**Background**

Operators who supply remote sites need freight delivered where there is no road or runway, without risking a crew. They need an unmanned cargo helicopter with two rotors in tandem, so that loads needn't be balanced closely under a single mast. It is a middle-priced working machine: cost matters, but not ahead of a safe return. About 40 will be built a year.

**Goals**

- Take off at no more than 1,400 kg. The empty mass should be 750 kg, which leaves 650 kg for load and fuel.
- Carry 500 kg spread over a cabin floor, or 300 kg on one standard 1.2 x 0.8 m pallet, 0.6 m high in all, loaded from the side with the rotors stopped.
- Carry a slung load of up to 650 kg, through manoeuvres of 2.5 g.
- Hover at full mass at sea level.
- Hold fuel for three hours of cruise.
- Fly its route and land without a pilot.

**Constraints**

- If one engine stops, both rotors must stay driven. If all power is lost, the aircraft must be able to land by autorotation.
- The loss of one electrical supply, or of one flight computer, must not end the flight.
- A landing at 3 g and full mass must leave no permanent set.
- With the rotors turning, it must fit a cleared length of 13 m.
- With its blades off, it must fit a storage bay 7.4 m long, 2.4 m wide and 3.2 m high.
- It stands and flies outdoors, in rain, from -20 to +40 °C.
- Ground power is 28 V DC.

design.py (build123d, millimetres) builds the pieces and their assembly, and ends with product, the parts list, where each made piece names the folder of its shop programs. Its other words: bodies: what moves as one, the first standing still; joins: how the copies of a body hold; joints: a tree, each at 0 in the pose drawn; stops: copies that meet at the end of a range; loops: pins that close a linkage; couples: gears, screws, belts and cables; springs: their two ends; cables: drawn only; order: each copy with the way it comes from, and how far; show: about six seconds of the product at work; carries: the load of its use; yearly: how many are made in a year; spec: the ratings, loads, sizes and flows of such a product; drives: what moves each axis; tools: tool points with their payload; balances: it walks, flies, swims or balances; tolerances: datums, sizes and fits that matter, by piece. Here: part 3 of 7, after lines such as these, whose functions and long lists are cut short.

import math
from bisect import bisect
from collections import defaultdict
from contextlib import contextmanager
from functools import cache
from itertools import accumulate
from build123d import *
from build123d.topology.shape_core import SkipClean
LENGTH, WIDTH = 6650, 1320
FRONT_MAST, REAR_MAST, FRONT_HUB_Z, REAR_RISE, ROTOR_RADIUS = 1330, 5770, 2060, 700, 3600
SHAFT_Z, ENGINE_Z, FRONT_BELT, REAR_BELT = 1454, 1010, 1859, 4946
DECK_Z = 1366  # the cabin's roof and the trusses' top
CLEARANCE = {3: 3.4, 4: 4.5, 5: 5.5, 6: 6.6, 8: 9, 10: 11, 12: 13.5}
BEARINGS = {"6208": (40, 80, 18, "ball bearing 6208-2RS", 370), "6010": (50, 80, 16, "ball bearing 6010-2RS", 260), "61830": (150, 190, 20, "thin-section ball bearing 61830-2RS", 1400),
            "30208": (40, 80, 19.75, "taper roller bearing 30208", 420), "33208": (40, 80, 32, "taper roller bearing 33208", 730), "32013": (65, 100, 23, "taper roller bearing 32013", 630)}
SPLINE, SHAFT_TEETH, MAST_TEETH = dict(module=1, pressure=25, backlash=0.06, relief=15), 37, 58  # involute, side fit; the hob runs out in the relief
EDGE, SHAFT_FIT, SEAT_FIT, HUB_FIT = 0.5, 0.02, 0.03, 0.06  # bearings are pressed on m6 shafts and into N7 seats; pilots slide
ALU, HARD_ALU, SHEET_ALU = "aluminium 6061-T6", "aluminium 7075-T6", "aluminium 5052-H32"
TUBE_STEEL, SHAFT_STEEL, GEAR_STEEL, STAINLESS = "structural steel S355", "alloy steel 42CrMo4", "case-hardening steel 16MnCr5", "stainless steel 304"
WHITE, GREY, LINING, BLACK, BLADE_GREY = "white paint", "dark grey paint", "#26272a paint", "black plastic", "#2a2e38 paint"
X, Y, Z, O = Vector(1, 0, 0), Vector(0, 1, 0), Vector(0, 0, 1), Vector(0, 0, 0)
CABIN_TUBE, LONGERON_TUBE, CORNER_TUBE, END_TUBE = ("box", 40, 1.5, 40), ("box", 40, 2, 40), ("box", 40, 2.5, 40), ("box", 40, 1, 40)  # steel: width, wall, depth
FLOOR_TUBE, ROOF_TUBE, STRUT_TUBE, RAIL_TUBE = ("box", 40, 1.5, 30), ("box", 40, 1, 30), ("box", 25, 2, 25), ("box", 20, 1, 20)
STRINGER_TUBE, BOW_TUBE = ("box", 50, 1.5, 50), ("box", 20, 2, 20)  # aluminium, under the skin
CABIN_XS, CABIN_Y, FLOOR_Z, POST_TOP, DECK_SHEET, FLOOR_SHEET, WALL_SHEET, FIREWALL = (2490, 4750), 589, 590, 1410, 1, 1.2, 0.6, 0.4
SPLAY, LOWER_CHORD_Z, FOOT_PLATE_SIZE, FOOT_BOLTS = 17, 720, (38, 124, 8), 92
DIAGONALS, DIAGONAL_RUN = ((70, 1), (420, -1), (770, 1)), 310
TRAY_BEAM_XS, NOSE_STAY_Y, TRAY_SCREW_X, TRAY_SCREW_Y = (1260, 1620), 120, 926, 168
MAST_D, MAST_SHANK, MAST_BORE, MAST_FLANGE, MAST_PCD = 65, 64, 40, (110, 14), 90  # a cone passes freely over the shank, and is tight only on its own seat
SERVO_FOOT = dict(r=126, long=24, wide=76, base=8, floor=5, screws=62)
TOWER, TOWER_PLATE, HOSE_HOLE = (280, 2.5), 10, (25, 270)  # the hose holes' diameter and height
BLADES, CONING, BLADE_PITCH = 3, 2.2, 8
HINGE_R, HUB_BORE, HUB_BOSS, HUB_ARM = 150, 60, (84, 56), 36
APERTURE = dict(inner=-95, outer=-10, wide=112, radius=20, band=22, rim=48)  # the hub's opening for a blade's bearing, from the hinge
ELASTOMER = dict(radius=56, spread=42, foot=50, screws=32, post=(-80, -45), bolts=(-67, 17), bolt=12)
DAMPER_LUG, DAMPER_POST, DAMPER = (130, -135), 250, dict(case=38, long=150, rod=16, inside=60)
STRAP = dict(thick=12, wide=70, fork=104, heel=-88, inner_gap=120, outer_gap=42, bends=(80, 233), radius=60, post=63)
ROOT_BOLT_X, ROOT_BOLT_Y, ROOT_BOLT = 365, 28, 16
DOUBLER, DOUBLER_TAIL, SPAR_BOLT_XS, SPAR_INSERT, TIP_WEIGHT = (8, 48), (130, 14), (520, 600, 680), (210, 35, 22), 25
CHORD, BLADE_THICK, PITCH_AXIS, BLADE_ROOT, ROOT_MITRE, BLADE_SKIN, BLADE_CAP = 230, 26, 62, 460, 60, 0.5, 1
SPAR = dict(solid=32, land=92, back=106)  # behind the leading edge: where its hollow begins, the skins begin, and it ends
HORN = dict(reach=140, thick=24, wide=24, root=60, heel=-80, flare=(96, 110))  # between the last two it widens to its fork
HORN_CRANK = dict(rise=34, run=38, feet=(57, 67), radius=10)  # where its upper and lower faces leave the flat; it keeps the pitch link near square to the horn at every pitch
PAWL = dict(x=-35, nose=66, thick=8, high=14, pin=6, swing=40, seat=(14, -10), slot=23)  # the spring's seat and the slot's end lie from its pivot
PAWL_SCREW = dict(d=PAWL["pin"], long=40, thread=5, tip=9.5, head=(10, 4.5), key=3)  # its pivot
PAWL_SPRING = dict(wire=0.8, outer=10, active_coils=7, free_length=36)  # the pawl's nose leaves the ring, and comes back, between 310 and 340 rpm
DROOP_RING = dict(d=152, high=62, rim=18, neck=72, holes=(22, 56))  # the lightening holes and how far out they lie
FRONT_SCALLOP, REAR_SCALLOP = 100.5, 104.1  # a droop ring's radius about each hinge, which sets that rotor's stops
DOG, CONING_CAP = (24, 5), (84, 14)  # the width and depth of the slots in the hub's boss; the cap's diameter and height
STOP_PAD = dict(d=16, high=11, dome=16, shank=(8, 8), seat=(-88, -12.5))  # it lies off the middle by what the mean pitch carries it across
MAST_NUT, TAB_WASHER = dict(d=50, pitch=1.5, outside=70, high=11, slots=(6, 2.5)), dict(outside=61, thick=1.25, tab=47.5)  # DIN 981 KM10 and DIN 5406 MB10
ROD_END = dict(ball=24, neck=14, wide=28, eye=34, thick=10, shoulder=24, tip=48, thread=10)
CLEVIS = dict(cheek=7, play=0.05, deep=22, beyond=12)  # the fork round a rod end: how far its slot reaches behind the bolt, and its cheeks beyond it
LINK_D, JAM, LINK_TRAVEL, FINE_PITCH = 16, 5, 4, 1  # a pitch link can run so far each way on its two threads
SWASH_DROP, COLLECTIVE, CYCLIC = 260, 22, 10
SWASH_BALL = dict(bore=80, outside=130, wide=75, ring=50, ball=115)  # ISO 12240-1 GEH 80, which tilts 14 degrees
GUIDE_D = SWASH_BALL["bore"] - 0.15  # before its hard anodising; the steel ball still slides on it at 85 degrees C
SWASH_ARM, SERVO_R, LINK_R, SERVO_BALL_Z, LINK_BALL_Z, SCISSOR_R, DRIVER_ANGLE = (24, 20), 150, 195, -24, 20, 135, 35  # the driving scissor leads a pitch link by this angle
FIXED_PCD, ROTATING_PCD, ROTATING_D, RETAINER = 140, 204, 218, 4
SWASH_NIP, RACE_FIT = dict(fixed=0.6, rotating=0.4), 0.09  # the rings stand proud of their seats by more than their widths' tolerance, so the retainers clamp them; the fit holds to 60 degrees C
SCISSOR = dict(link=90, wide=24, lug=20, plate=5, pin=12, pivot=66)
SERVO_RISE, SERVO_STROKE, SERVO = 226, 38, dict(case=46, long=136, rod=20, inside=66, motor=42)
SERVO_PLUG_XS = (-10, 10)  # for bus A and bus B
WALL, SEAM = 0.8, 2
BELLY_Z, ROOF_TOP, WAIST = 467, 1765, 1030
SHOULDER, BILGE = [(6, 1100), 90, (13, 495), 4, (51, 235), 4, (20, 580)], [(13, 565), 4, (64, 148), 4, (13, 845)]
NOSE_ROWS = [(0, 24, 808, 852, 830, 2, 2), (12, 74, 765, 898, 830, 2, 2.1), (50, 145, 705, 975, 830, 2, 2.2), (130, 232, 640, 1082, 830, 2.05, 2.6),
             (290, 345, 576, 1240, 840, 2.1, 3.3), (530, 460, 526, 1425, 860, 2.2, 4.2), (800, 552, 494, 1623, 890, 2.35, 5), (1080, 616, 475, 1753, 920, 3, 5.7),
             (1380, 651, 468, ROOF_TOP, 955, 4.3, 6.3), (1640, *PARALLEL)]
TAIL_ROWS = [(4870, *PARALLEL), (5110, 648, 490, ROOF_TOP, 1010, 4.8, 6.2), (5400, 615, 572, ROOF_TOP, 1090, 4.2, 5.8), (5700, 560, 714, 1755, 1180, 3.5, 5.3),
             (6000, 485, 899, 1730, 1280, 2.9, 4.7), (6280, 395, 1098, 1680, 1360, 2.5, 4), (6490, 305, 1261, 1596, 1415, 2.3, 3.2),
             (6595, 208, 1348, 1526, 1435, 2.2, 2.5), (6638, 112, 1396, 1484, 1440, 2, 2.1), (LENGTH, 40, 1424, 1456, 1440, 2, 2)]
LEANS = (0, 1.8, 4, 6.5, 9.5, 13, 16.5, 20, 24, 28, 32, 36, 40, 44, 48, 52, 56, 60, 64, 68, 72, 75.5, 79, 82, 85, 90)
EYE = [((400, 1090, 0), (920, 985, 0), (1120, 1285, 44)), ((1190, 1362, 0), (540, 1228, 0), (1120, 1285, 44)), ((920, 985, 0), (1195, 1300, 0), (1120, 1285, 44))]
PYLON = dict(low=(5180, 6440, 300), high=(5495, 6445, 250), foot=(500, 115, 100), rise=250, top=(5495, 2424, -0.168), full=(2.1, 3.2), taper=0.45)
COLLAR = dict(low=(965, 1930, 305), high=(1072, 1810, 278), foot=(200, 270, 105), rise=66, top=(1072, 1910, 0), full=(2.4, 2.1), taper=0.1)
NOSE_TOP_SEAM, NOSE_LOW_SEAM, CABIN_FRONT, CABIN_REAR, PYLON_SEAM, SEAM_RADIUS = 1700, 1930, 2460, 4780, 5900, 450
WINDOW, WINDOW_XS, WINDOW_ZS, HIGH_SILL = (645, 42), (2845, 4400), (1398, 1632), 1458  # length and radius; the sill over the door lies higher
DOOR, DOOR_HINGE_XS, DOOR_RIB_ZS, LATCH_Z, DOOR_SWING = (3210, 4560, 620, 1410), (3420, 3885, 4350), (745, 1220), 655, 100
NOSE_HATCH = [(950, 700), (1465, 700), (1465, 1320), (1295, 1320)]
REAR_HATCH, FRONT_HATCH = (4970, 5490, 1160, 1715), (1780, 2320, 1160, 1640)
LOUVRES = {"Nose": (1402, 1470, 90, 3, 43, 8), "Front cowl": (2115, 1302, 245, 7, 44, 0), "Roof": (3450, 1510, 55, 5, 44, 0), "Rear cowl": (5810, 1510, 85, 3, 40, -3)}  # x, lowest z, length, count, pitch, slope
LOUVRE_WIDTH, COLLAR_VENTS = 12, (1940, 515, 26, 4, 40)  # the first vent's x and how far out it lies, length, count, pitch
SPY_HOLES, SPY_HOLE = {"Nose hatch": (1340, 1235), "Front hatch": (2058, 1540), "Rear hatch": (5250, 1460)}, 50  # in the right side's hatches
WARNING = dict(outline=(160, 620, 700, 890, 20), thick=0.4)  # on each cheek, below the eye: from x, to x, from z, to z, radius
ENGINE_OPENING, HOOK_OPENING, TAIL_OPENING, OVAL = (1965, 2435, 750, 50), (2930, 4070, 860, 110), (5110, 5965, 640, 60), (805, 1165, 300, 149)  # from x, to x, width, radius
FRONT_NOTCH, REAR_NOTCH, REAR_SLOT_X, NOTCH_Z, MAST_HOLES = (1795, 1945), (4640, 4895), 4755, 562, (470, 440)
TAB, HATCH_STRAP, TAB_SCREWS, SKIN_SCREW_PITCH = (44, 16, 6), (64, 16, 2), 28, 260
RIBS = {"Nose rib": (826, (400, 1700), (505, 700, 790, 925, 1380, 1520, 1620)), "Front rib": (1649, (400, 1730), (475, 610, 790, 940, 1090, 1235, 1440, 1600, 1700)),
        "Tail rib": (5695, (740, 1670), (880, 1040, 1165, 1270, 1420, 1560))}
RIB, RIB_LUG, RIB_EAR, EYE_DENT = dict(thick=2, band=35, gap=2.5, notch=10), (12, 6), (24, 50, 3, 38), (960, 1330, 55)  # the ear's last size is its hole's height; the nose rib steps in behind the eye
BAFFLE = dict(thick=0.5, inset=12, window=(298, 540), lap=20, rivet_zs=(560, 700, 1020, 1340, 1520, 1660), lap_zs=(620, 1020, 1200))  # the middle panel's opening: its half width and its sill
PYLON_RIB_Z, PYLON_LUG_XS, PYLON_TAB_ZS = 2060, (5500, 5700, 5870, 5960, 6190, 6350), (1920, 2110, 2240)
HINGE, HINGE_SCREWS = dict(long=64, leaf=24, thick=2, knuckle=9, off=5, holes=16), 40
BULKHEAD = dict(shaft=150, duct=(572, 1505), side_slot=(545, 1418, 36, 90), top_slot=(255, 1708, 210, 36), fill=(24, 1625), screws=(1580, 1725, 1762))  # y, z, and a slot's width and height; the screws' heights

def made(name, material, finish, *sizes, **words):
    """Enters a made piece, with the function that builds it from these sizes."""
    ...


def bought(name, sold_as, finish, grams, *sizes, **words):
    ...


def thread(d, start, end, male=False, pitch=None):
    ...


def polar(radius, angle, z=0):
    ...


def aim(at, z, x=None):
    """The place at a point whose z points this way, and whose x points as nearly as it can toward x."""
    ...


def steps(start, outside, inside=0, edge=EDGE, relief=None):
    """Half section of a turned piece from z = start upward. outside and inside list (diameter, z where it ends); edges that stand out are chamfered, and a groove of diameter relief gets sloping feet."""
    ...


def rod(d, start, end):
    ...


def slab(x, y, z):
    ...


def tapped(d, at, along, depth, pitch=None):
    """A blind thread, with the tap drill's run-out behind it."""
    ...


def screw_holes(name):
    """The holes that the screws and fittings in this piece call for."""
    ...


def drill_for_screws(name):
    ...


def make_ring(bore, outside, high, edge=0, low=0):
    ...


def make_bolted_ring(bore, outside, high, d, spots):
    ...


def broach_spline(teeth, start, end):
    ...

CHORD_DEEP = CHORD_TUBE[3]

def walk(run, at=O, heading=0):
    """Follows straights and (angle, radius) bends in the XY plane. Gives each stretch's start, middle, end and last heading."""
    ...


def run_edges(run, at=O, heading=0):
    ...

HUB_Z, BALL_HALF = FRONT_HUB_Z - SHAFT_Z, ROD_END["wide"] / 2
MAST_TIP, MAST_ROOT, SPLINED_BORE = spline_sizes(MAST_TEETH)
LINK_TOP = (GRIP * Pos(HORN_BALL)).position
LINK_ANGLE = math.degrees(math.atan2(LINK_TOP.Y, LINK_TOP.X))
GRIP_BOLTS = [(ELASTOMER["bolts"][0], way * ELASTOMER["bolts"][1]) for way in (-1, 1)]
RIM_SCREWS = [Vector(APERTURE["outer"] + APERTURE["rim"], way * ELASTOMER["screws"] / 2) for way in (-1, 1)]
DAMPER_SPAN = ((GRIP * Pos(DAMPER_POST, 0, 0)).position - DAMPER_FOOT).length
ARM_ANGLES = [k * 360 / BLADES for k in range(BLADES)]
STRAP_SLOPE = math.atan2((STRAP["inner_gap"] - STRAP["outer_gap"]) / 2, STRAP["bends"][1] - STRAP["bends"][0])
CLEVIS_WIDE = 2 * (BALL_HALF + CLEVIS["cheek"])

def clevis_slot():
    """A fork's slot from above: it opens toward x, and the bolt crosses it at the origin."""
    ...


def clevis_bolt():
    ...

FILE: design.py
@made("Rear hub", HARD_ALU, "#a9a59b paint", -1)
@made("Front hub", HARD_ALU, "#a9a59b paint", 1)
def make_hub(hand, splined=True):
    """A plate with an opening for each blade's bearing, which presses outward on the opening's rim."""
    inner, outer, wide, band = (APERTURE[key] for key in ("inner", "outer", "wide", "band"))
    reach, lug = HINGE_R + outer + APERTURE["rim"], Vector(DAMPER_LUG)
    stem = Vector(lug.X - 20, -(wide + band) / 2)
    with BuildPart() as hub:
        with BuildSketch() as plate:
            with PolarLocations(reach / 2, BLADES):
                RectangleRounded(reach, wide + 2 * band, 44)
            for a in ARM_ANGLES:
                add(Rot(0, 0, a) * Pos(stem) * SlotCenterPoint((lug - stem) / 2, lug - stem, 24, mode=Mode.PRIVATE))
            fillet(plate.vertices().filter_by(lambda v: math.hypot(v.X, v.Y) < math.hypot(lug.X + 2, wide / 2 + band)), 11)
            with PolarLocations(HINGE_R + (inner + outer) / 2, BLADES):
                RectangleRounded(outer - inner, wide, APERTURE["radius"], mode=Mode.SUBTRACT)
        extrude(amount=HUB_ARM / 2, both=True)
        Cylinder(HUB_BOSS[0] / 2, HUB_BOSS[1])
        Hole(SPLINED_BORE / 2)
        with BuildSketch(Plane.XY.offset(-HUB_BOSS[1] / 2)):
            with PolarLocations(0, BLADES, 180):
                Rectangle(HUB_BOSS[0], DOG[0], align=(Align.MIN, Align.CENTER))
        extrude(amount=DOG[1], mode=Mode.SUBTRACT)
        with Locations([Rot(0, 0, a) * Pos(lug) for a in ARM_ANGLES]):
            Hole(ROD_END["thread"] / 2)
        add([Rot(0, 0, a) * Pos(HINGE_R, 0, 0) * rod(CLEARANCE[8], spot, spot - X * APERTURE["rim"]) for a in ARM_ANGLES for spot in RIM_SCREWS], mode=Mode.SUBTRACT)
        if hand < 0:
            mirror(about=Plane.XZ, mode=Mode.REPLACE)
        if splined:
            broach_spline(MAST_TEETH, -HUB_BOSS[1], HUB_BOSS[1])
    return hub.part


made("Coning cap", HARD_ALU, "aluminium", MAST_NUT["d"] + 0.1, *CONING_CAP, EDGE)(make_ring)  # the upper straps' heels meet it when a gust lifts a standing blade


@made("Droop ring", SHAFT_STEEL, "steel", REAR_SCALLOP)
@made("Front droop ring", SHAFT_STEEL, "steel", FRONT_SCALLOP)
def make_droop_ring(scallop, milled=True):
    """Each blade has a scallop in its rim, curved about that blade's hinge, so that the pawl or stop pad meets it at the same flap however the blade lags. Three dogs clock it to the hub."""
    ring, (hole, hole_r) = DROOP_RING, DROOP_RING["holes"]
    with BuildPart() as part:
        revolve(steps(0.5 - DOG[1], [(ring["neck"], ring["high"] - ring["rim"]), (ring["d"], ring["high"])], HUB_BORE + HUB_FIT), Axis.Z)
        if milled:
            for radius, start, size in ((HINGE_R, 0, scallop), (hole_r, 180, hole / 2)):
                with PolarLocations(radius, BLADES, start):
                    Hole(size)
            with BuildSketch():
                Circle(ring["neck"])
                with PolarLocations(0, BLADES, 180):
                    Rectangle(ring["neck"] / 2 + 1, DOG[0] - 0.2, align=(Align.MIN, Align.CENTER), mode=Mode.SUBTRACT)
            extrude(amount=-DOG[1], mode=Mode.SUBTRACT)
    return part.part


@bought("Stop pad", "hardened rest button {d}x{high} with a domed head and a shank to press in".format(**STOP_PAD), "steel", 18)
def make_stop_pad():
    pad, (shank, long) = STOP_PAD, STOP_PAD["shank"]
    with BuildPart() as button:
        with Locations(Z * (pad["high"] - pad["dome"])):
            Sphere(pad["dome"], rotation=(0, 90, 90))
        add(rod(pad["d"], O, Z * pad["dome"]), mode=Mode.INTERSECT)
        add(rod(shank + SHAFT_FIT, O, -Z * long))
    return button.part


@made("Droop pawl", "steel C45", "zinc steel")
def make_droop_pawl():
    """Its nose props a standing blade on the droop ring, and its hump lies against the strap. As the rotor speeds up, its tail flies out against the spring until it meets the horn, and the nose drops clear."""
    nose, half, deep, (_, seat) = PAWL["nose"], PAWL["high"] / 2, HORN["thick"] / 2, PAWL["seat"]
    tail = [Vector(p).rotate(Axis.Z, -PAWL["swing"]) for p in ((8, -24), (40, -24), (40, -deep), (22, -deep))]
    with BuildPart() as pawl:
        with BuildSketch():
            Polygon((-nose, half), (-nose, -half), (-14, -half), *tail, (20, seat), (half, seat), (half, 3), (3, half), (-25, half), (-32, deep - 0.05), (-44, deep - 0.05), (-51, half), align=None)
            Circle(nose, mode=Mode.INTERSECT)
        extrude(amount=PAWL["thick"] / 2, both=True)
        Hole(PAWL["pin"] / 2 + 0.05)
    return pawl.part


def strap_plan():
    root, fork, half, heel = ROOT_BOLT_X, STRAP["fork"] / 2, STRAP["wide"] / 2, STRAP["heel"]
    side = [(heel, half), (root - 90, half), (root - 20, fork), (root + 36, fork)]
    with BuildSketch() as plan:
        Polygon(*((x, -y) for x, y in side), *side[::-1], align=None)
        fillet(plan.vertices().filter_by(lambda v: v.X > 0), 22)
        fillet(plan.vertices().group_by(Axis.X)[0], 12)
    return plan.sketch


def strap_line(rise):
    """A strap from the side, this far above its inner face."""
    (first, second), inner, outer = STRAP["bends"], STRAP["inner_gap"] / 2 + STRAP["thick"] / 2, STRAP["outer_gap"] / 2 + STRAP["thick"] / 2
    middle, slope = STRAP["radius"] + STRAP["thick"] / 2, math.degrees(STRAP_SLOPE)
    setback, off = middle * math.tan(STRAP_SLOPE / 2), rise - STRAP["thick"] / 2
    run = [first - setback - STRAP["heel"] + 20, (-slope, middle + off), math.hypot(second - first, inner - outer) - 2 * setback, (slope, middle - off), ROOT_BOLT_X - second + 50]
    return Wire(run_edges(run, Vector(STRAP["heel"] - 20, inner + off)))


@made("Strap", HARD_ALU, "aluminium")
def make_strap():
    """A post holds the two straps apart at their first bend, and the damper's bolt holds them together at the second."""
    lines = [strap_line(rise) for rise in (0, STRAP["thick"])]
    side = Face(Wire([*lines[0].edges(), *lines[1].edges(), *(Edge.make_line(lines[0] @ end, lines[1] @ end) for end in (0, 1))]))
    with BuildPart() as strap:
        extrude(Plane.XZ * side, STRAP["fork"], both=True)
        extrude(strap_plan(), STRAP["inner_gap"], mode=Mode.INTERSECT)
        for d, spots in ((ELASTOMER["bolt"], GRIP_BOLTS), (CLEARANCE[8], [(STRAP["post"], 0)]), (CLEARANCE[10], [(DAMPER_POST, 0)]), (ROOT_BOLT, [(ROOT_BOLT_X, ROOT_BOLT_Y), (ROOT_BOLT_X, -ROOT_BOLT_Y)])):
            with Locations(spots):
                Hole(d / 2)
    return strap.part


@made("Strap post", HARD_ALU, "aluminium")
def make_strap_post():
    with BuildPart() as post:
        Cylinder(9, STRAP["inner_gap"])
        add([tapped(8, way * STRAP["inner_gap"] / 2, -way, 16) for way in (Z, -Z)], mode=Mode.SUBTRACT)
    return post.part


PAWL_PIN = Vector(PAWL["x"], -HORN["root"] / 2), PAWL_SCREW["long"] + 2  # where it enters the horn, and how deep its hole is reamed


def horn_side(hand, ramps=True):
    """The horn's outline across the blade, as (y, z). Without ramps it is the stepped blank."""
    end, half, rise, (upper, lower), run = HORN["reach"] + CLEVIS["beyond"], HORN["thick"] / 2, HORN_CRANK["rise"], HORN_CRANK["feet"], HORN_CRANK["run"]
    ramp_ys = (upper, upper + run, lower + run, lower) if ramps else (upper - 5, upper - 5, lower + run + 5, lower + run + 5)
    corners = [(-HORN["root"], half), (ramp_ys[0], half), (ramp_ys[1], rise + half), (end, rise + half), (end, rise - half), (ramp_ys[2], rise - half), (ramp_ys[3], -half), (-HORN["root"], -half)]
    with BuildSketch() as side:
        Polygon([(y, hand * z) for y, z in corners[::-hand]], align=None)
        if ramps:
            fillet(side.vertices().filter_by(lambda v: 0 < v.X < end - 1), HORN_CRANK["radius"])
    return side.sketch


@made("Rear pitch horn", HARD_ALU, "aluminium", -1)
@made("Pitch horn", HARD_ALU, "aluminium", 1)
def make_pitch_horn(hand, ramps=True):
    """It lies under the lower strap, on the same two bolts, and is cranked up beside it to a fork. The droop pawl swings in its slot on a shoulder screw, with its spring in the round pocket.
    A front horn has a seat for the stop pad on its heel."""
    end, half, root, heel, fork = HORN["reach"] + CLEVIS["beyond"], HORN["wide"] / 2, HORN["root"] / 2, HORN["heel"], CLEVIS_WIDE / 2
    side, slot, (narrow, wide), seat = horn_side(hand, ramps), clevis_slot(), HORN["flare"], Vector(STOP_PAD["seat"])
    trailing = [(heel, 0), (seat.X, 0), (seat.X, seat.Y - STOP_PAD["d"] / 2), (heel + 4, -root)] if hand > 0 else [(heel, -root)]
    with BuildPart() as horn:
        with BuildSketch() as plan:
            Polygon(*trailing, (PAWL["x"] + 14, -root), (half, -12), (half, narrow), (fork, wide), (fork, end), (-fork, end), (-fork, wide), (-38, root + 8), (heel, root), align=None)
            fillet(plan.vertices().filter_by(lambda v: v.Y < end - 1 and (v.X > heel + 1 or abs(v.Y) > root - 1)), 12)
            with Locations((heel, 0)):
                SlotCenterToCenter(2 * (PAWL["x"] + PAWL["slot"] - heel), PAWL["thick"] + 0.4, mode=Mode.SUBTRACT)
            with Locations((PAWL["x"] + PAWL["seat"][0], 0)):
                Circle(PAWL_SPRING["outer"] / 2 + 0.5, mode=Mode.SUBTRACT)
            add(Pos(0, HORN["reach"]) * Rot(0, 0, 90) * slot, mode=Mode.SUBTRACT)
        extrude(amount=HORN["thick"] + HORN_CRANK["rise"], both=True)
        extrude(Plane.YZ * side, HORN["reach"], both=True, mode=Mode.INTERSECT)
        with Locations(GRIP_BOLTS):
            Hole(ELASTOMER["bolt"] / 2)
        add(Pos(0, HORN["reach"], hand * HORN_CRANK["rise"]) * Rot(0, 0, 90) * clevis_bolt(), mode=Mode.SUBTRACT)
        if ramps:
            floor = PAWL_PIN[0] + Y * PAWL_PIN[1]
            add([rod(PAWL["pin"], PAWL_PIN[0], floor), tapped(PAWL_SCREW["thread"], floor, Y, PAWL_SCREW["tip"])], mode=Mode.SUBTRACT)
        if hand > 0:
            add(rod(STOP_PAD["shank"][0], seat, seat + X * (STOP_PAD["shank"][1] + 2)), mode=Mode.SUBTRACT)
    return horn.part


def tail_half(s):
    """Half the thickness under the blade's skins, this far behind the leading edge."""
    return (BLADE_THICK / 2 - BLADE_SKIN) * (CHORD - s) / (CHORD - SPAR["land"])


def aerofoil():
    """The outlines of the blade, its spar, the spar's hollow and the core, as (y, z): a NACA 0012 nose, flats for the doublers, and a straight tail."""
    def half(s):
        f = s / CHORD
        return min(0.6 * CHORD * (0.2969 * math.sqrt(f) - 0.126 * f - 0.3516 * f ** 2 + 0.2843 * f ** 3 - 0.1015 * f ** 4) + 0.5 * f, BLADE_THICK / 2)

    def both_sides(points):
        return [(round(PITCH_AXIS - s, 2), round(way * z, 2)) for way in (1, -1) for s, z in points[::way] if z or way > 0]

    solid, land, back, room = SPAR["solid"], SPAR["land"], SPAR["back"], SPAR_INSERT[2] / 2 + 0.1
    nose = [(s, half(s)) for s in (0, 0.5, 1.6, 3.5, 6.5, 10.5, 16, 23, 31, 39, land)]
    return [both_sides(points) for points in (nose + [(CHORD, BLADE_SKIN)], nose + [(s, tail_half(s) - 0.02) for s in (land, back)],
                                              [(solid, room - 3), (solid + 8, room), (land - 6, room), (back - 3, room - 2)], [(s, tail_half(s) - 0.02) for s in (back, CHORD - 8)])]


def blade_face(points, place=lambda y, z: (0, y, z)):
    return Face(Wire.make_polygon([place(y, z) for y, z in points]))


BLADE_TIP, ROOT_PLANE = ROTOR_RADIUS - HINGE_R - BLADE_CAP, Plane(X * BLADE_ROOT, z_dir=polar(1, ROOT_MITRE))
TAIL_SLOPE = math.atan2(tail_half(SPAR["land"]), CHORD - SPAR["land"])


@made("Blade spar", ALU, BLADE_GREY)
def make_blade_spar():
    """Its solid nose brings the blade's weight forward."""
    _, spar, hollow, _ = aerofoil()
    with BuildPart() as blade:
        extrude(blade_face(spar), BLADE_TIP, dir=X)
        extrude(blade_face(hollow), BLADE_TIP, dir=X, mode=Mode.SUBTRACT)
        split(bisect_by=ROOT_PLANE)
        with Locations([(x, 0) for x in SPAR_BOLT_XS]):
            Hole(5)
    return blade.part


@made("Blade core", "foam", "#d9d2b8 plastic")  # rigid PMI foam
def make_blade_core():
    with BuildPart() as core:
        extrude(blade_face(aerofoil()[3]), BLADE_TIP, dir=X)
        split(bisect_by=ROOT_PLANE)
    return core.part


@made("Blade skin", ALU, BLADE_GREY)
def make_blade_skin():
    """Its front edge lies along x."""
    root = lambda s: BLADE_ROOT + (s - PITCH_AXIS) * math.tan(math.radians(ROOT_MITRE)) + 0.3
    wide = (CHORD - SPAR["land"]) / math.cos(TAIL_SLOPE)
    with BuildPart() as skin:
        with BuildSketch():
            Polygon((root(CHORD), -wide), (BLADE_TIP, -wide), (BLADE_TIP, -0.1), (root(SPAR["land"]), -0.1), align=None)
        extrude(amount=BLADE_SKIN / 2, both=True)
    return skin.part


@made("Root rib", SHEET_ALU, BLADE_GREY, 1 / math.cos(math.radians(ROOT_MITRE)))
@made("Tip cap", SHEET_ALU, BLADE_GREY, 1)
def make_blade_cap(stretch):
    with BuildPart() as cap:
        extrude(blade_face(aerofoil()[0], lambda y, z: (y * stretch, z, 0)), BLADE_CAP, dir=Z)
    return cap.part


@made("Spar insert", ALU, "aluminium")
def make_spar_insert():
    with BuildPart() as insert:
        Box(*SPAR_INSERT)
        with Locations([(x - SPAR_BOLT_XS[1], 0) for x in SPAR_BOLT_XS]):
            Hole(5)
    return insert.part


@made("Tip weight", "stainless steel 304", "stainless steel")
def make_tip_weight():
    """It is drilled away until the blades of a set balance."""
    with BuildPart() as weight:
        Box(TIP_WEIGHT, *SPAR_INSERT[1:])
    return weight.part


@made("Doubler", HARD_ALU, BLADE_GREY)
def make_doubler():
    """Its bonded tail takes the pull from the spar ahead of the bolt holes."""
    start, end, fork, (thick, narrow) = ROOT_BOLT_X - 30, SPAR_BOLT_XS[-1] + 26, STRAP["fork"] / 2, DOUBLER
    tip, point = end + DOUBLER_TAIL[0], DOUBLER_TAIL[1]
    with BuildPart() as doubler:
        with BuildSketch() as plan:
            Polygon((start, -fork), (start + 75, -fork), (end, -narrow / 2), (tip, -point / 2), (tip, point / 2), (end, narrow / 2), (start + 75, fork), (start, fork), align=None)
            fillet(plan.vertices().filter_by(lambda v: v.X < tip), 20)
            fillet(plan.vertices().group_by(Axis.X)[-1], 6)
        extrude(amount=thick)
        with Locations((ROOT_BOLT_X, ROOT_BOLT_Y), (ROOT_BOLT_X, -ROOT_BOLT_Y)):
            Hole(ROOT_BOLT / 2)
        with Locations([(x, 0) for x in SPAR_BOLT_XS]):
            Hole(5)
    return doubler.part


ROD_END_DEPTH, LINK_START = ROD_END["tip"] - ROD_END["shoulder"] + 3, ROD_END["shoulder"] + LINK_TRAVEL + JAM
LINK_LENGTH = round((LINK_TOP - polar(LINK_R, LINK_ANGLE, LINK_BALL_Z - SWASH_DROP)).length - 2 * LINK_START, 2)


@made("Pitch link", HARD_ALU, "aluminium")
def make_pitch_link():
    """It has a coarse thread below and a fine one above, so that it is trimmed in place: one turn changes its length by 0.5, and the pitch by 0.2 degrees."""
    with BuildPart() as link:
        with BuildSketch():
            RegularPolygon(LINK_D / 2, 6, major_radius=False)
        extrude(amount=LINK_LENGTH)
        add([tapped(ROD_END["thread"], O, Z, ROD_END_DEPTH), tapped(ROD_END["thread"], Z * LINK_LENGTH, -Z, ROD_END_DEPTH, FINE_PITCH)], mode=Mode.SUBTRACT)
    return link.part


def make_strut_case(case, long, rod_d, motor=0):
    """The case of a damper or servo along z, with the thread for a rod end at its foot."""
    with BuildPart() as part:
        revolve(steps(0, [(20, 10), (case, long - 8), (case - 10, long)], [(ROD_END["thread"], ROD_END_DEPTH), (0, ROD_END_DEPTH + 4), (rod_d + 0.1, long)], 0), Axis.Z)
        if motor:
            with BuildSketch(Plane.XY.offset(28)):
                with Locations((0, (case + 1) / 2)):
                    SlotCenterToCenter(case + 1, case + 2, rotation=90)
                Circle(rod_d / 2 + 1, mode=Mode.SUBTRACT)
            extrude(amount=24)
            add([rod(motor, (0, case + 1, 52), (0, case + 1, long - 10)), *(rod(16, (x, case + 1, 14), (x, case + 1, 28)) for x in SERVO_PLUG_XS)])
    return part.part


def make_strut_rod(d, long):
    with BuildPart() as part:
        revolve(steps(0, [(d, long)], [(ROD_END["thread"], ROD_END_DEPTH), (0, long)], 0), Axis.Z)
    return part.part


ROD_END_THREAD = [thread(ROD_END["thread"], O, Z * ROD_END_DEPTH)]
for name, sold_as, sizes, span, finish, grams in (("Damper", "hydraulic lag damper, 60 mm stroke, 2 kN", DAMPER, DAMPER_SPAN, "steel", (520, 180)),
                                                  ("Servo", "linear servo 28 V 12 A, brushless, ball screw, brake, twin encoders, two diode-fed supply and CAN inputs, 3 kN, 80 mm/s", SERVO, math.hypot(SERVO_RISE, SERVO_R - SERVO_FOOT["r"]), "dark grey paint", (1750, 250))):
    bought(f"{name} case", sold_as, finish, grams[0], sizes["case"], sizes["long"], sizes["rod"], sizes.get("motor", 0), threads=ROD_END_THREAD)(make_strut_case)
    bought(f"{name} rod", sold_as, "chrome", grams[1], sizes["rod"], span - 2 * ROD_END["shoulder"] - sizes["long"] + sizes["inside"], threads=ROD_END_THREAD)(make_strut_rod)


def star(d, arm_r, lead):
    """A swashplate ring from above: a lug for the scissor along x, and three forked arms, the first of them this far behind it."""
    slot = clevis_slot()
    with BuildSketch() as plan:
        with PolarLocations(0, BLADES, -lead):
            Rectangle(arm_r + CLEVIS["beyond"], CLEVIS_WIDE, align=(Align.MIN, Align.CENTER))
        Rectangle(SCISSOR_R - BALL_HALF, SWASH_ARM[0], align=(Align.MIN, Align.CENTER))
        Circle(d / 2)
        fillet(plan.vertices().filter_by(lambda v: abs(math.hypot(v.X, v.Y) - d / 2) < 0.01), 7)
        with PolarLocations(arm_r, BLADES, -lead):
            add(slot, mode=Mode.SUBTRACT)
    return plan.sketch


def star_holes(arm_r, lead, z):
    return [tapped(ROD_END["thread"], (SCISSOR_R - BALL_HALF, 0, z), -X, 17), *(Rot(0, 0, a - lead) * Pos(arm_r, 0, z) * clevis_bolt() for a in ARM_ANGLES)]


SWASH_BORE, SWASH_RACE, SWASH_WIDE = BEARINGS["61830"][:3]
SWASH_TOP = SWASH_BALL["ring"] / 2
SWASH_LOW = SWASH_TOP - SWASH_WIDE
RETAINER_ANGLES = range(30, 360, 60)


@made("Fixed ring", HARD_ALU, "aluminium")
def make_fixed_ring():
    low, high, top = SERVO_BALL_Z - SWASH_ARM[1] / 2, SERVO_BALL_Z + SWASH_ARM[1] / 2, SWASH_TOP - SWASH_NIP["fixed"]
    with BuildPart() as ring:
        extrude(Plane.XY.offset(low) * star(SWASH_BORE + 12, SERVO_R, 60), SWASH_ARM[1])
        revolve(steps(high, [(SWASH_BORE + 10, SWASH_LOW), (SWASH_BORE + SHAFT_FIT, top)], 0, 0), Axis.Z)
        Hole(SWASH_BALL["outside"] / 2 - 4)
        add(rod(SWASH_BALL["outside"] - SEAT_FIT, -Z * SWASH_TOP, Z * SWASH_TOP), mode=Mode.SUBTRACT)
        add([*star_holes(SERVO_R, 60, SERVO_BALL_Z), *(tapped(5, polar(FIXED_PCD / 2, a, top), -Z, 11) for a in RETAINER_ANGLES)], mode=Mode.SUBTRACT)
    return ring.part


@made("Rear rotating ring", HARD_ALU, "aluminium", -DRIVER_ANGLE)
@made("Rotating ring", HARD_ALU, "aluminium", DRIVER_ANGLE)
def make_rotating_ring(lead):
    """The bearing's outer ring is shrunk in, with retaining compound."""
    low, bottom = LINK_BALL_Z - SWASH_ARM[1] / 2, SWASH_LOW + SWASH_NIP["rotating"]
    with BuildPart() as ring:
        extrude(Plane.XY.offset(low) * star(ROTATING_D, LINK_R, lead), SWASH_ARM[1])
        add(rod(ROTATING_D, Z * bottom, Z * low))
        Hole(SWASH_RACE / 2 - 6)
        add(rod(SWASH_RACE - RACE_FIT, Z * SWASH_LOW, Z * SWASH_TOP), mode=Mode.SUBTRACT)
        add([*star_holes(LINK_R, lead, LINK_BALL_Z), *(tapped(5, polar(ROTATING_PCD / 2, a, bottom), Z, 11) for a in RETAINER_ANGLES)], mode=Mode.SUBTRACT)
    return ring.part


for name, bore, outside, pcd in (("Outer retainer", SWASH_RACE - 12, ROTATING_D, ROTATING_PCD), ("Inner retainer", SWASH_BALL["outside"] - 8, SWASH_BORE + 10, FIXED_PCD)):
    made(name, HARD_ALU, "aluminium", bore, outside, RETAINER, 5, [polar(pcd / 2, a) for a in RETAINER_ANGLES])(make_bolted_ring)


@made("Anchor collar", HARD_ALU, "aluminium", GUIDE_D)
@made("Drive collar", HARD_ALU, "aluminium", MAST_SHANK)
def make_scissor_collar(bore):
    """A slit clamp, with the lug on which a scissor hinges."""
    pinch, ears = -(bore / 2 + 14), 14
    with BuildPart() as collar:
        with BuildSketch() as plan:
            Circle(bore / 2 + 7)
            Rectangle(SCISSOR["pivot"] + SCISSOR["wide"] / 2, SCISSOR["lug"], align=(Align.MIN, Align.CENTER))
            Rectangle(9 - pinch, 2 * ears, align=(Align.MAX, Align.CENTER))
            fillet(plan.vertices().filter_by(lambda v: abs(math.hypot(v.X, v.Y) - bore / 2 - 7) < 0.01), 3.5)
            Rectangle(bore, 5, align=(Align.MAX, Align.CENTER), mode=Mode.SUBTRACT)
            Circle(bore / 2, mode=Mode.SUBTRACT)
        extrude(amount=SCISSOR["wide"] / 2 - 2, both=True)
        add([rod(SCISSOR["pin"], (SCISSOR["pivot"], -ears, 0), (SCISSOR["pivot"], ears, 0)), rod(CLEARANCE[6], (pinch, -ears, 0), (pinch, ears, 0))], mode=Mode.SUBTRACT)
    return collar.part


@made("Scissor plate", HARD_ALU, "aluminium")
def make_scissor_plate():
    with BuildPart() as plate:
        with BuildSketch():
            with Locations((SCISSOR["link"] / 2, 0)):
                SlotCenterToCenter(SCISSOR["link"], SCISSOR["wide"])
        extrude(amount=SCISSOR["plate"])
        with Locations((0, 0), (SCISSOR["link"], 0)):
            Hole(4.1)
    return plate.part


@made("Scissor arm", HARD_ALU, "aluminium")
def make_scissor_arm():
    end = SCISSOR["link"] - ROD_END["shoulder"]
    with BuildPart() as arm:
        with BuildSketch():
            Circle(SCISSOR["wide"] / 2)
            Polygon((0, -SCISSOR["wide"] / 2), (end, -9), (end, 9), (0, SCISSOR["wide"] / 2), align=None)
        extrude(amount=SCISSOR["lug"] / 2, both=True)
        Hole(SCISSOR["pin"] / 2)
        add(tapped(ROD_END["thread"], X * end, -X, ROD_END_DEPTH), mode=Mode.SUBTRACT)
    return arm.part


# ================================================================ The hull's form
def blend(rows, count):
    """Rows at even steps, on curves that pass through the given ones and never overshoot them."""
    steps = [math.hypot(b[0] - a[0], max(abs(v - u) for u, v in zip(a[1:4], b[1:4]))) for a, b in zip(rows, rows[1:])]
    rates = [[(v - u) / h for u, v in zip(a, b)] for a, b, h in zip(rows, rows[1:], steps)]
    slopes = [rates[0], *([2 * p * q / (p + q) if p * q > 0 else 0 for p, q in zip(a, b)] for a, b in zip(rates, rates[1:])), rates[-1]]
    run, out = [0, *accumulate(steps)], []
    for s in (run[-1] * i / (count - 1) for i in range(count)):
        k = min(bisect(run, s), len(steps)) - 1
        t, h = (s - run[k]) / steps[k], steps[k]
        out.append([(1 + 2 * t) * (1 - t) ** 2 * a + t * (1 - t) ** 2 * h * p + t * t * (3 - 2 * t) * b + t * t * (t - 1) * h * q
                    for a, b, p, q in zip(rows[k], rows[k + 1], slopes[k], slopes[k + 1])])
    return out


WAYS = [(math.cos(math.radians(a)), math.sin(math.radians(a))) for a in (*(-a for a in LEANS[:0:-1]), *LEANS)]


def reaches(row):
    """How far a station's superellipse reaches in each of WAYS."""
    _, half, z0, z1, mid, above, below = row
    out = []
    for c, s in WAYS:
        high, n = (z1 - mid, above) if s > 0 else (mid - z0, below)
        q = n / (n - 1)
        out.append((((half * c) ** q + (high * abs(s)) ** q) ** (1 / q) + mid * s))
    return out


STATIONS = [(row[0], reaches(row)) for row in (*blend(NOSE_ROWS, 38), *blend(TAIL_ROWS, 32))
            if all(abs(row[0] - x) > TAB[0] / 2 + 3 for x in (NOSE_HATCH[1][0], *REAR_HATCH[:2], PYLON_SEAM))]

@cache
def section(x, depth=0):
    """The left half of the hull at x, depth under the skin, from keel to roof."""
    k = min(max(bisect(STATIONS, x, key=lambda s: s[0]), 1), len(STATIONS) - 1)
    near = STATIONS[max(k - 2, 0):k + 1] if depth and x - STATIONS[k - 1][0] <= depth else STATIONS[k - 1:k + 2 if depth and STATIONS[k][0] - x <= depth else k + 1]
    strakes = [[g + (h - g) * (x - a) / (b - a) - depth * math.hypot(1, (h - g) / (b - a)) for g, h in zip(one, two)] for (a, one), (b, two) in zip(near, near[1:])]
    far = [sum(both) / len(both) for both in zip(*strakes)]
    corners = [Vector(x, -(h * t - g * s) / (c * t - d * s), (c * g - d * h) / (c * t - d * s)) for (c, s), (d, t), h, g in zip(WAYS, WAYS[1:], far, far[1:])]
    return [Vector(x, 0, far[0] / WAYS[0][1]), *corners, Vector(x, 0, far[-1] / WAYS[-1][1])]


def side_y(x, z, depth=0):
    """Half width of the hull at this height."""
    line = section(x, depth)
    return max(-(a.Y + (b.Y - a.Y) * (z - a.Z) / (b.Z - a.Z)) for a, b in zip(line, line[1:]) if a.Z <= z <= b.Z)


def roof_z(x, y, depth=0, pick=max):
    """Height of the hull's roof, or with pick=min of its belly."""
    line = section(x, depth)
    return pick(a.Z + (b.Z - a.Z) * (-abs(y) - a.Y) / (b.Y - a.Y) for a, b in zip(line, line[1:]) if min(a.Y, b.Y) <= -abs(y) <= max(a.Y, b.Y))


def fairing_net(low, high, foot, rise, top, full, taper, depth, count=33, edge=22):
    """Left half of a mast fairing, from its flared foot, which starts under the roof, to the rim of its top."""
    def plan(share, flare=0):
        front, rear, half = (a + share * (b - a) + flare * way * more for a, b, way, more in zip(low, high, (-1, 1, 1), foot))
        out = []
        for k in range(count):
            c, s, n = math.cos(math.pi * k / (count - 1)), abs(math.sin(math.pi * k / (count - 1))) * (k < count - 1), full[k > count // 2]
            r = (abs(c) ** n + s ** n) ** (-1 / n)
            out.append(((front + rear) / 2 - r * c * (rear - front) / 2, -r * s * half * (1 - taper * min(r * c, 0) ** 2)))
        return out

    def lid(x, y, sunk=0):
        return Vector(x, y, top[1] + top[2] * (x - top[0]) - sunk)

    def normal(i, j):
        p = net[i][j]
        along = sum((b - a).normalized() for a, b in ((net[max(i - 1, 0)][j], p), (p, net[min(i + 1, len(net) - 1)][j])) if a != b)
        across = Vector(0, -1 if j == 0 else 1, 0) if j in (0, count - 1) else (net[i][j + 1] - p).normalized() + (p - net[i][j - 1]).normalized()
        return across.cross(along).normalized()

    feet = [Vector(x, y, roof_z(x, y) + rise) for x, y in plan(0)]
    rim, middle = [lid(x, y) for x, y in plan(1)], lid((high[0] + high[1]) / 2, 0)
    lean = 2 * rise / (top[1] - feet[0].Z + rise)
    net = [[Vector(x, y, roof_z(x, y) + rise * ((1 - t) ** 2 - 0.16 * t ** 3)) for x, y in plan(-lean * t * (1 - t), t * t)] for t in (0.9, 0.68, 0.55, 0.43, 0.32, 0.21, 0.1)]
    net += [[a + (b - a) * f for a, b in zip(feet, rim)] for f in (0, 0.33, 0.66)]
    net += [[b + (a - b).normalized() * edge * (1 - f) ** 2 + (middle - b).normalized() * edge * f * f for a, b in zip(feet, rim)] for f in (0, 0.25, 0.5, 0.75, 1)]
    net = [[p - normal(i, j) * depth for j, p in enumerate(line)] for i, line in enumerate(net[:-1])] + [[lid(p.X, p.Y, depth) for p in net[-1]]]
    return [[Vector(p.X + (middle.X - p.X) * 0.4, p.Y * 0.4, 1400 + depth) for p in net[0]], *net]


def lofted(net):
    """The solid between a net of left half sections and the middle plane."""
    sides = [net[0], net[-1], [line[0] for line in net] + [line[-1] for line in net[::-1]]]
    for one, two in zip(net, net[1:]):
        for a, b, c, d in zip(one, one[1:], two[1:], two):
            flat = abs((b - a).cross(d - a).normalized().dot(c - a)) < 1e-7
            sides += [(a, b, c, d)] if flat else [(a, b, c), (a, c, d)]
    solid = Solid(Shell([Face(Wire.make_polygon(corners)) for corners in sides]))
    return solid if solid.volume > 0 else Solid(solid.wrapped.Reversed())


def eye_plane(corners):
    a, b, c = (Vector(x, sunk - side_y(x, z), z) for x, z, sunk in corners)
    out = (b - a).cross(c - a).normalized()
    return Plane(a, z_dir=out * -math.copysign(1, out.Y))


def eye(depth):
    room = slab((200, 1400), (-800, -200), (900, 1500))
    for corners in EYE:
        room = room.split(eye_plane(corners).offset(-depth))
    return room


def eye_seat(x, z):
    """The place on the floor of the right eye."""
    a, out = (floor := eye_plane(EYE[0])).origin, floor.z_dir
    return aim((x, ((x - a.X) * out.X + (z - a.Z) * out.Z) / out.Y - a.Y, z), (out.X, -out.Y, out.Z), X)


@cache
def hull(x0, x1, depth=0):
    """The left half of the body from the station before x0 to that behind x1, solid up to depth under the skin."""
    inner = [x + depth * math.sin(math.atan2(sum(after) - sum(before), (b - a) * len(WAYS))) for (a, before), (x, _), (b, after) in zip(STATIONS, STATIONS[1:], STATIONS[2:])]
    xs = [depth, *inner, LENGTH - depth]
    body = lofted([section(x, depth) for x in xs[max(bisect(xs, x0 - 15) - 1, 0):bisect(xs, x1 + 15) + 1]])
    for fairing in (COLLAR, PYLON):
        if x1 > fairing["low"][0] - fairing["foot"][0] and x0 < fairing["low"][1] + fairing["foot"][1]:
            body = body.fuse(lofted(fairing_net(**fairing, depth=depth)))
    return body.cut(eye(depth)) if x0 < 1200 and x1 > 300 else body


def corner_run(way, depth):
    """From the waist up (1) or down (-1) to the middle of the roof or belly, depth under the cabin's skin."""
    corner = SHOULDER if way > 0 else BILGE
    end = walk(corner)[-1][2]
    return [abs((ROOF_TOP if way > 0 else BELLY_Z) - WAIST) - end.X, *((s[0], s[1] - depth) if isinstance(s, tuple) else s for s in corner), WIDTH / 2 - end.Y]


def bow_run(way):
    leg, *corner, flat = corner_run(way, WALL + BOW_TUBE[1] / 2)
    half = [leg - STRINGER_TUBE[1] / 2, *corner]
    return [*half, 2 * flat, *half[::-1]]


def girth_run(depth):
    """The right half of the cabin's section, from the keel to the ridge."""
    low, high = corner_run(-1, depth), corner_run(1, depth)
    return [*low[:0:-1], low[0] + high[0], *high[1:]]


def cabin_seat(x, z=None, y=None, top=True):
    """The place on the right of the cabin's skin at this height, or this far out on roof or belly; and the skin's radius there."""
    run, value = girth_run(0), (lambda p: p.Y - z) if y is None else (lambda p: (p.X - y) * (-1 if top else 1))
    for step, (start, _, end, heading) in list(zip(run, walk(run, Vector(0, BELLY_Z))))[len(run) // 2 * (y is not None and top):]:
        if value(end) >= 0:
            arc, low, high = isinstance(step, tuple), 0, 1
            for _ in range(40):
                share = (low + high) / 2
                _, _, point, way = walk([(step[0] * share, step[1]) if arc else step * share], start, heading - (step[0] if arc else 0))[0]
                low, high = (share, high) if value(point) < 0 else (low, share)
            out = polar(1, way - 90)
            return aim((x, point.X, point.Y), (0, out.X, out.Y), X), step[1] if arc else math.inf


def strake_seat(x, z, margin=9):
    """The place on the right of the nose or tail at this height, moved to lie well within one strake."""
    here, ahead = ([Vector(p.X, -p.Y, p.Z) for p in section(at)] for at in (x, x + 1))
    k = next(k for k in range(len(here)) if here[k + 1].Z > z)
    room = min(margin / (here[k + 1] - here[k]).length, 0.5)
    share = min(max((z - here[k].Z) / (here[k + 1].Z - here[k].Z), room), 1 - room)
    point, further = (line[k] + (line[k + 1] - line[k]) * share for line in (here, ahead))
    return aim(point, (here[k + 1] - here[k]).cross(further - point), further - point)


def mid_station(x):
    k = bisect(STATIONS, x, key=lambda s: s[0])
    return (STATIONS[k - 1][0] + STATIONS[k][0]) / 2


def ridge_seat(x, end):
    """The place on the middle line of the roof (-1) or belly (0), with its x across the aircraft."""
    point, further = section(x)[end], section(x + 1)[end]
    return aim(point, (further - point).cross(Y) * (1 if end else -1), Y)


def lid_seat(x, fairing):
    start, z, slope = fairing["top"]
    return aim((x, 0, z + slope * (x - start)), (-slope, 0, 1), Y)


@cache
def pylon_net(depth):
    return fairing_net(**PYLON, depth=depth)


def pylon_seat(x, z, along=X):
    """The place on the right of the pylon at this height."""
    net = pylon_net(0)
    for one, two in zip(net[1:], net[2:]):
        for a, b, c, d in zip(one, one[1:], two[1:], two):
            for corners in ((a, b, c), (a, c, d)):
                turns = [(q.X - p.X) * (z - p.Z) - (q.Z - p.Z) * (x - p.X) for p, q in zip(corners, corners[1:] + corners[:1])]
                if min(turns) >= 0:
                    out = (corners[1] - a).cross(corners[2] - a)
                    return aim((x, ((x - a.X) * out.X + (z - a.Z) * out.Z) / out.Y - a.Y, z), (out.X, -out.Y, out.Z), along)


# ================================================================ Ribs
def chord_y(x):
    """How far out a truss's side frame lies."""
    return CABIN_Y - (abs(x - sum(CABIN_XS) / 2) - (CABIN_XS[1] - CABIN_XS[0] + CORNER_TUBE[3]) / 2 - FOOT_PLATE_SIZE[2]) * math.tan(math.radians(SPLAY))


def rib_ears(name):
    """The two ears that hold half a rib: y, the height of the ear's foot, and whether it stands (1) or hangs (-1)."""
    y, low, high = round(chord_y(RIBS[name][0])), LOWER_CHORD_Z + CHORD_DEEP / 2, DECK_Z - CHORD_DEEP
    return {"Nose rib": [(NOSE_STAY_Y, low, -1), (NOSE_STAY_Y, high + (CHORD_DEEP - RAIL_TUBE[1]) / 2, 1)], "Front rib": [(y, low, 1), (y, high, -1)], "Tail rib": [(y, high, -1), (y, DECK_Z, 1)]}[name]


def rib_seats(name):
    if name == "Pylon rib":
        return [pylon_seat(x, PYLON_RIB_Z, Z) for x in PYLON_LUG_XS]
    return [aim(seat.origin, seat.z_dir, X) for z in RIBS[name][2] for seat in [Plane(strake_seat(RIBS[name][0], z))]]


def narrowed(corners):
    """An outline that lies a band's width inside this one."""
    middles, halves = zip(*(((min(v) + max(v)) / 2, (max(v) - min(v)) / 2) for v in zip(*corners)))
    return [tuple(m + (v - m) * (1 - RIB["band"] / half) for v, m, half in zip(corner, middles, halves)) for corner in corners]


def lug_notch(x, y, out_x, out_y):
    return Pos(x, y) * Rectangle(2 * RIB["notch"], RIB_LUG[0], rotation=math.degrees(math.atan2(out_y, out_x)))


def make_rib(name):
    """Half a rib, with an arm to each of its ears. Its x and y are the aircraft's y and z."""
    (x, span, _), (low, high, dent) = RIBS[name], EYE_DENT
    half = [(-p.Y - dent * (x < EYE[0][2][0] and low < p.Z < high), p.Z) for p in section(x, RIB["gap"])[1:-1]]
    outside, holes = half + [(-y, z) for y, z in half[::-1]], [(y, z + way * RIB_EAR[3]) for y, z, way in rib_ears(name)]
    notches = [lug_notch(seat.origin.Y, seat.origin.Z, seat.z_dir.Y, seat.z_dir.Z) for seat in map(Plane, rib_seats(name))]
    window = oblong(0, WIDTH, *span)
    with BuildPart() as rib:
        with BuildSketch():
            Polygon(*outside, align=None)
            Polygon(*narrowed(outside), align=None, mode=Mode.SUBTRACT)
            with Locations([(y + WIDTH / 2, z) for y, z in holes]):
                SlotCenterToCenter(WIDTH, RIB["band"])
            Polygon(*outside, align=None, mode=Mode.INTERSECT)
            add(window, mode=Mode.INTERSECT)
            add(notches, mode=Mode.SUBTRACT)
            with Locations(holes):
                Circle(CLEARANCE[6] / 2, mode=Mode.SUBTRACT)
        extrude(amount=RIB["thick"] / 2, both=True)
        drill_for_screws(name)
    return rib.part


for name in RIBS:
    made(name, SHEET_ALU, "aluminium", name)(make_rib)


BAFFLE_X = RIBS["Front rib"][0] - RIB["thick"] / 2


def make_side_baffle(name):
    """Half of the wall on the front rib, which keeps the engine bay's hot air from the batteries, the computers and the gearbox. It is notched for the truss. Its x and y are the aircraft's y and z."""
    x, (edge, sill), (y, *_), _ = BAFFLE_X, BAFFLE["window"], *rib_ears("Front rib")
    collar = [next(a + (b - a) * (x - a.X) / (b.X - a.X) for a, b in zip(line, line[1:]) if a.X <= x < b.X) for line in fairing_net(**COLLAR, depth=5)[1:]]
    outlines = [[(-p.Y, p.Z) for p in section(x, BAFFLE["inset"])], [(0, collar[0].Z), *((-p.Y, p.Z) for p in collar), (0, collar[-1].Z)]]
    along = (CABIN_XS[0] - HALF - FOOT_PLATE_SIZE[2] - x) / math.cos(math.radians(SPLAY)) - DIAGONALS[-1][0]
    diagonal = LOWER_CHORD_Z + CHORD_DEEP / 2 + along / DIAGONAL_RUN * (DECK_Z - LOWER_CHORD_Z - 1.5 * CHORD_DEEP)
    notches = [oblong(edge - 10, y + 19, z - 33, z + 33, 3) for z in (LOWER_CHORD_Z, diagonal, DECK_Z - CHORD_DEEP / 2)]
    half, window = oblong(0.5, WIDTH, 0, 2000), oblong(-20, edge, sill, DECK_Z + 3, 10)
    with BuildPart() as baffle:
        with BuildSketch():
            for corners in outlines:
                Polygon(*corners, align=None)
            add(half, mode=Mode.INTERSECT)
            add([window, *notches], mode=Mode.SUBTRACT)
            with Locations((0, SHAFT_Z)):
                Circle(BULKHEAD["shaft"] / 2, mode=Mode.SUBTRACT)
        extrude(amount=BAFFLE["thick"] / 2, both=True)
        drill_for_screws(name)
    return baffle.part


for name in ("Left baffle", "Right baffle"):
    made(name, SHEET_ALU, "aluminium", name)(make_side_baffle)


@made("Middle baffle", SHEET_ALU, "aluminium")
def make_middle_baffle():
    """It goes up between the chords, and is notched for the truss's top brace."""
    (edge, sill), lap, brace = BAFFLE["window"], BAFFLE["lap"], BRACE_CROSSING[0]
    sheet, gap = oblong(-edge - lap, edge + lap, sill - lap, SHAFT_Z - BULKHEAD["shaft"] / 2, 5), oblong(brace.Y - 48, brace.Y + 48, brace.Z - 15, SHAFT_Z, 5)
    with BuildPart() as baffle:
        with BuildSketch():
            add(sheet)
            add(gap, mode=Mode.SUBTRACT)
        extrude(amount=BAFFLE["thick"] / 2, both=True)
        drill_for_screws("Middle baffle")
    return baffle.part


@made("Pylon rib", SHEET_ALU, "aluminium")
def make_pylon_rib():
    """A level rib round the tower, whose axis is its origin."""
    z = PYLON_RIB_Z
    left = [next(a + (b - a) * (z - a.Z) / (b.Z - a.Z) for a, b in zip(column, column[1:]) if a.Z <= z < b.Z) for column in zip(*pylon_net(RIB["gap"]))]
    outside = [(p.X - REAR_MAST, p.Y) for p in left] + [(p.X - REAR_MAST, -p.Y) for p in left[-2:0:-1]]
    notches = [lug_notch(seat.origin.X - REAR_MAST, side * seat.origin.Y, seat.z_dir.X, side * seat.z_dir.Y) for seat in map(Plane, rib_seats("Pylon rib")) for side in (-1, 1)]
    with BuildPart() as rib:
        with BuildSketch():
            Polygon(*outside, align=None)
            Polygon(*narrowed(outside), align=None, mode=Mode.SUBTRACT)
            Circle(TOWER[0] / 2 + RIB["band"])
            Rectangle(2 * WIDTH, RIB["band"])
            with Locations((0, 0), (PYLON_LUG_XS[-2] - REAR_MAST, 0)):
                Rectangle(RIB["band"], WIDTH)
            Polygon(*outside, align=None, mode=Mode.INTERSECT)
            Circle(TOWER[0] / 2 + 0.1, mode=Mode.SUBTRACT)
            add(notches, mode=Mode.SUBTRACT)
        extrude(amount=RIB["thick"] / 2, both=True)
    return rib.part


@made("Rib lug", SHEET_ALU, "aluminium")
def make_rib_lug():
    with BuildPart() as lug:
        with BuildSketch():
            RectangleRounded(RIB_LUG[0] + 4, RIB_LUG[0], 2)
            Circle(2, mode=Mode.SUBTRACT)
        extrude(amount=RIB_LUG[1])
    return lug.part


@made("Rib ear", TUBE_STEEL, GREY)
def make_rib_ear():
    """Its foot lies on y = 0."""
    wide, high, thick, hole = RIB_EAR
    with BuildPart() as ear:
        with BuildSketch() as face:
            Rectangle(wide, high, align=(Align.CENTER, Align.MIN))
            fillet(face.vertices().group_by(Axis.Y)[-1], 8)
            with Locations((0, hole)):
                Circle(CLEARANCE[6] / 2, mode=Mode.SUBTRACT)
        extrude(amount=thick / 2, both=True)
    return ear.part


# ================================================================ Cowls
def oblong(x0, x1, z0, z1, radius=0, grow=0):
    size = (x1 - x0 + 2 * grow, z1 - z0 + 2 * grow)
    return Pos((x0 + x1) / 2, (z0 + z1) / 2) * (RectangleRounded(*size, radius + grow) if radius else Rectangle(*size))


def sideways(outline):
    """What an outline in the side view covers."""
    return extrude(Plane.XZ * outline, WIDTH, both=True)


def from_below(x0, x1, wide, radius, top):
    return extrude(oblong(x0, x1, -wide / 2, wide / 2, radius), top, dir=Z)


def notch(x0, x1, y=0):
    """Room for a cross tube, from y outward and up to NOTCH_Z, with edges square to the skin."""
    upper, lower = Plane(cabin_seat(x0, NOTCH_Z)[0]), Plane(cabin_seat(x0, y=y, top=False)[0])
    corners = [p.origin + p.z_dir * out for p, out in ((upper, -40), (upper, 120), (lower, 120), (lower, -40))]
    return Solid.extrude(Face(Wire.make_polygon([*corners[:2], Vector(x0, WIDTH / 2 + 60, 340), *corners[2:]])), X * (x1 - x0))


def hatch_outline(name, grow=0):
    if name == "Nose hatch":
        outline = fillet(Polygon(*NOSE_HATCH, align=None).vertices(), 25)
        return offset(outline, grow) if grow else outline
    return oblong(*{"Rear hatch": REAR_HATCH, "Front hatch": FRONT_HATCH, "Door": DOOR}[name], 40 if name == "Door" else 60, grow)


def rear_cowl_outline(grow):
    outline = oblong(CABIN_REAR - grow, PYLON_SEAM + grow, WAIST - grow, 2600)
    return fillet(outline.vertices().group_by(Axis.X)[-1].sort_by(Axis.Y)[0], SEAM_RADIUS + grow)


def cowl_outline(name):
    gap = SEAM / 2
    if name == "Nose":
        return oblong(-10, NOSE_TOP_SEAM - gap, 400, 2000) + oblong(0, NOSE_LOW_SEAM - gap, 400, WAIST - gap) - hatch_outline("Nose hatch", SEAM)
    if name == "Rear cowl":
        return rear_cowl_outline(-gap) - hatch_outline("Rear hatch", SEAM)
    if name == "Tail":
        return oblong(CABIN_REAR + gap, LENGTH + 10, 400, 2500) - rear_cowl_outline(gap)
    return oblong(NOSE_TOP_SEAM + gap, CABIN_FRONT - gap, WAIST + gap, 2000) if name == "Front cowl" else hatch_outline(name)


def louvres(name):
    """The slots in the side view; only the left side has them."""
    x, z, length, count, pitch, slope = LOUVRES.get(name, (0,) * 6)
    return [Pos(x, z + k * pitch) * SlotOverall(length, LOUVRE_WIDTH, rotation=slope) for k in range(count)]


def piercings(side, name):
    if side == "Left":
        return louvres(name)
    return [hatch_outline("Front hatch", SEAM)] if name == "Front cowl" else [Pos(SPY_HOLES[name]) * Circle(SPY_HOLE / 2)] if name in SPY_HOLES else []


def shoulder_vents(side, name):
    """The slots behind the collar, in the plan view."""
    x, y, length, count, pitch = COLLAR_VENTS
    return [Pos(x + k * pitch, -y) * SlotOverall(length, LOUVRE_WIDTH) for k in range(count) if (side, name) == ("Left", "Front cowl")]


@cache
def hull_shell(front):
    stretch = (0, CABIN_FRONT) if front else (CABIN_REAR, LENGTH)
    with SkipClean():
        return hull(*stretch).cut(hull(*stretch, WALL))


def largest(shapes):
    return shapes.solids().sort_by(SortBy.VOLUME)[-1]


@cache
def cowl_blank(name):
    """A left cowl, trimmed to its seams and to the openings that both sides share."""
    holes = [rod(d, (x, 0, z), (x, 0, 2600)) for d, x, z in zip(MAST_HOLES, (FRONT_MAST, REAR_MAST), (1850, 2250))]
    openings = {"Nose": [holes[0], from_below(*OVAL, 600), notch(*FRONT_NOTCH).mirror(Plane.XZ)], "Rear cowl": holes[1:],
                "Tail": [holes[1], from_below(*TAIL_OPENING, 1000), notch(*REAR_NOTCH).mirror(Plane.XZ)]}.get(name, [])
    outline = cowl_outline(name)
    with SkipClean():
        cowl = largest(hull_shell(outline.center().X < CABIN_FRONT).intersect(sideways(outline)))
        return largest(cowl.cut(*openings)) if openings else cowl


def make_cowl(side, name):
    cuts = screw_holes(f"{side} {name.lower()}") + [sideways(outline) for outline in piercings(side, name)]
    cuts += [extrude(vent, ROOF_TOP, dir=Z) for vent in shoulder_vents(side, name)]
    with SkipClean():
        return largest((cowl_blank(name) if side == "Left" else cowl_blank(name).mirror(Plane.XZ)).cut(*cuts))


WARNING_NAME = "printed reflective film, black on yellow, with LOW ROTOR, KEEP OUT, UNTIL IT STOPS on three lines in letters 40 mm high"


@bought("Right warning", WARNING_NAME, "#f2b600 plastic", 45, "Right")
@bought("Left warning", WARNING_NAME, "#f2b600 plastic", 45, "Left")
def make_warning(side):
    """It follows the nose's strakes, and faces partly forward. Its print isn't drawn."""
    with SkipClean():
        body = hull(0, CABIN_FRONT)
        film = largest((Pos(0, -WARNING["thick"], 0) * body).intersect(sideways(oblong(*WARNING["outline"]))))
        film = largest(film.cut(body))
    return film if side == "Left" else film.mirror(Plane.XZ)


def roof_openings(side):
    """Windows and louvres in the side view."""
    (long, radius), sills = WINDOW, (WINDOW_ZS[0], HIGH_SILL if side == "Right" else WINDOW_ZS[0])
    return [oblong(x - long / 2, x + long / 2, sill, WINDOW_ZS[1], radius) for x, sill in zip(WINDOW_XS, sills)] + louvres("Roof") * (side == "Left")


def make_cabin_panel(side, name):
    """Rolled sheet. It is built on the right side."""
    gap, right = SEAM / 2, side == "Right"
    lines = [Wire(run_edges(girth_run(depth), Vector(0, BELLY_Z + depth))) for depth in (0, WALL)]
    band = Face(Wire([*lines[0].edges(), *lines[1].edges(), *(Edge.make_line(lines[0] @ end, lines[1] @ end) for end in (0, 1))]))
    outline, openings = {"Roof": (oblong(CABIN_FRONT + gap, CABIN_REAR - gap, WAIST + gap, 2000), [sideways(hole) for hole in roof_openings(side)]),
                         "Belly": (oblong(NOSE_LOW_SEAM + gap, CABIN_REAR - gap, 400, WAIST - gap),
                                   [from_below(*ENGINE_OPENING, 520), from_below(*HOOK_OPENING, 520), notch(*FRONT_NOTCH), notch(*REAR_NOTCH, 520), notch(REAR_SLOT_X, REAR_NOTCH[1])]),
                         "Door": (hatch_outline("Door"), [])}[name]
    openings += [sideways(hatch_outline("Door", SEAM))] * (right and name != "Door")
    outline = sideways(outline)
    with BuildPart() as panel:
        extrude(Plane.YZ * band, LENGTH, dir=X)
        add(outline, mode=Mode.INTERSECT)
        if openings:
            add(openings, mode=Mode.SUBTRACT)
        if not right:
            mirror(about=Plane.XZ, mode=Mode.REPLACE)
        drill_for_screws(f"{side} {name.lower()}")
    return panel.part


def make_tab(long, wide, thick, hole):
    with BuildPart() as tab:
        with BuildSketch():
            RectangleRounded(long, wide, 4)
        extrude(amount=thick)
        with GridLocations(TAB_SCREWS, 0, 2, 1):
            Hole(hole / 2)
    return tab.part


made("Seam tab", SHEET_ALU, "aluminium", *TAB, 4)(make_tab)
made("Hatch strap", SHEET_ALU, WHITE, *HATCH_STRAP, CLEARANCE[4])(make_tab)
HINGE_NAME = f"locking hinge 64x48 with a stop at {DOOR_SWING} degrees, where it latches and holds 25 Nm"


@bought("Hinge leaf", HINGE_NAME, "stainless steel", 40, 1)
@bought("Hinge base", HINGE_NAME, "stainless steel", 50, -1)
def make_hinge_leaf(way):
    """It lies on z = 0 and turns about x. The base has the pin, and the outer knuckles with their stops."""
    half, axis, knuckle = HINGE["long"] / 2, Z * HINGE["off"], HINGE["knuckle"]
    spans = [(-half / 2 + 0.2, half / 2 - 0.2)] if way > 0 else [(-half, -half / 2), (half / 2, half)]
    with BuildPart() as leaf:
        add(slab((-half, half), sorted((way * 6, way * HINGE["leaf"])), (0, HINGE["thick"])))
        for a, b in spans:
            add([rod(knuckle, axis + X * a, axis + X * b), slab((a, b), sorted((way * 1.5, way * 7)), (0, HINGE["thick"]))])
            if way < 0:
                add(slab((a, b), (0, 11), (HINGE["thick"], HINGE["off"] + 2)).rotate(Axis(axis, X), DOOR_SWING))
        add(rod(4 + 0.06 * (way > 0), axis - X * half, axis + X * half), mode=Mode.SUBTRACT if way > 0 else Mode.ADD)
        with Locations([(x * HINGE_SCREWS / 2, way * HINGE["holes"]) for x in (-1, 1)]):
            Hole(CLEARANCE[4] / 2)
    return leaf.part


def make_latch_body():
    with BuildPart() as body:
        revolve(steps(-14, [(20, 0), (28, 3)], 12.1, 0), Axis.Z)
    return body.part


def make_latch_cam(wide, thick, depth, reach, crank=0):
    """depth is that of the tongue's back under the skin. A hatch's tongue is cranked out to the cowl beside it."""
    across = (-wide / 2, wide / 2)
    with BuildPart() as cam:
        add([rod(12, -Z * depth, Z * 3), slab(across, (-wide / 2, reach), (-depth, thick - depth))])
        if crank:
            add(slab(across, (reach - 7, reach), (-depth, -crank)))
        add(slab((-6, 6), (-1, 1), (0, 3)), mode=Mode.SUBTRACT)
    return cam.part
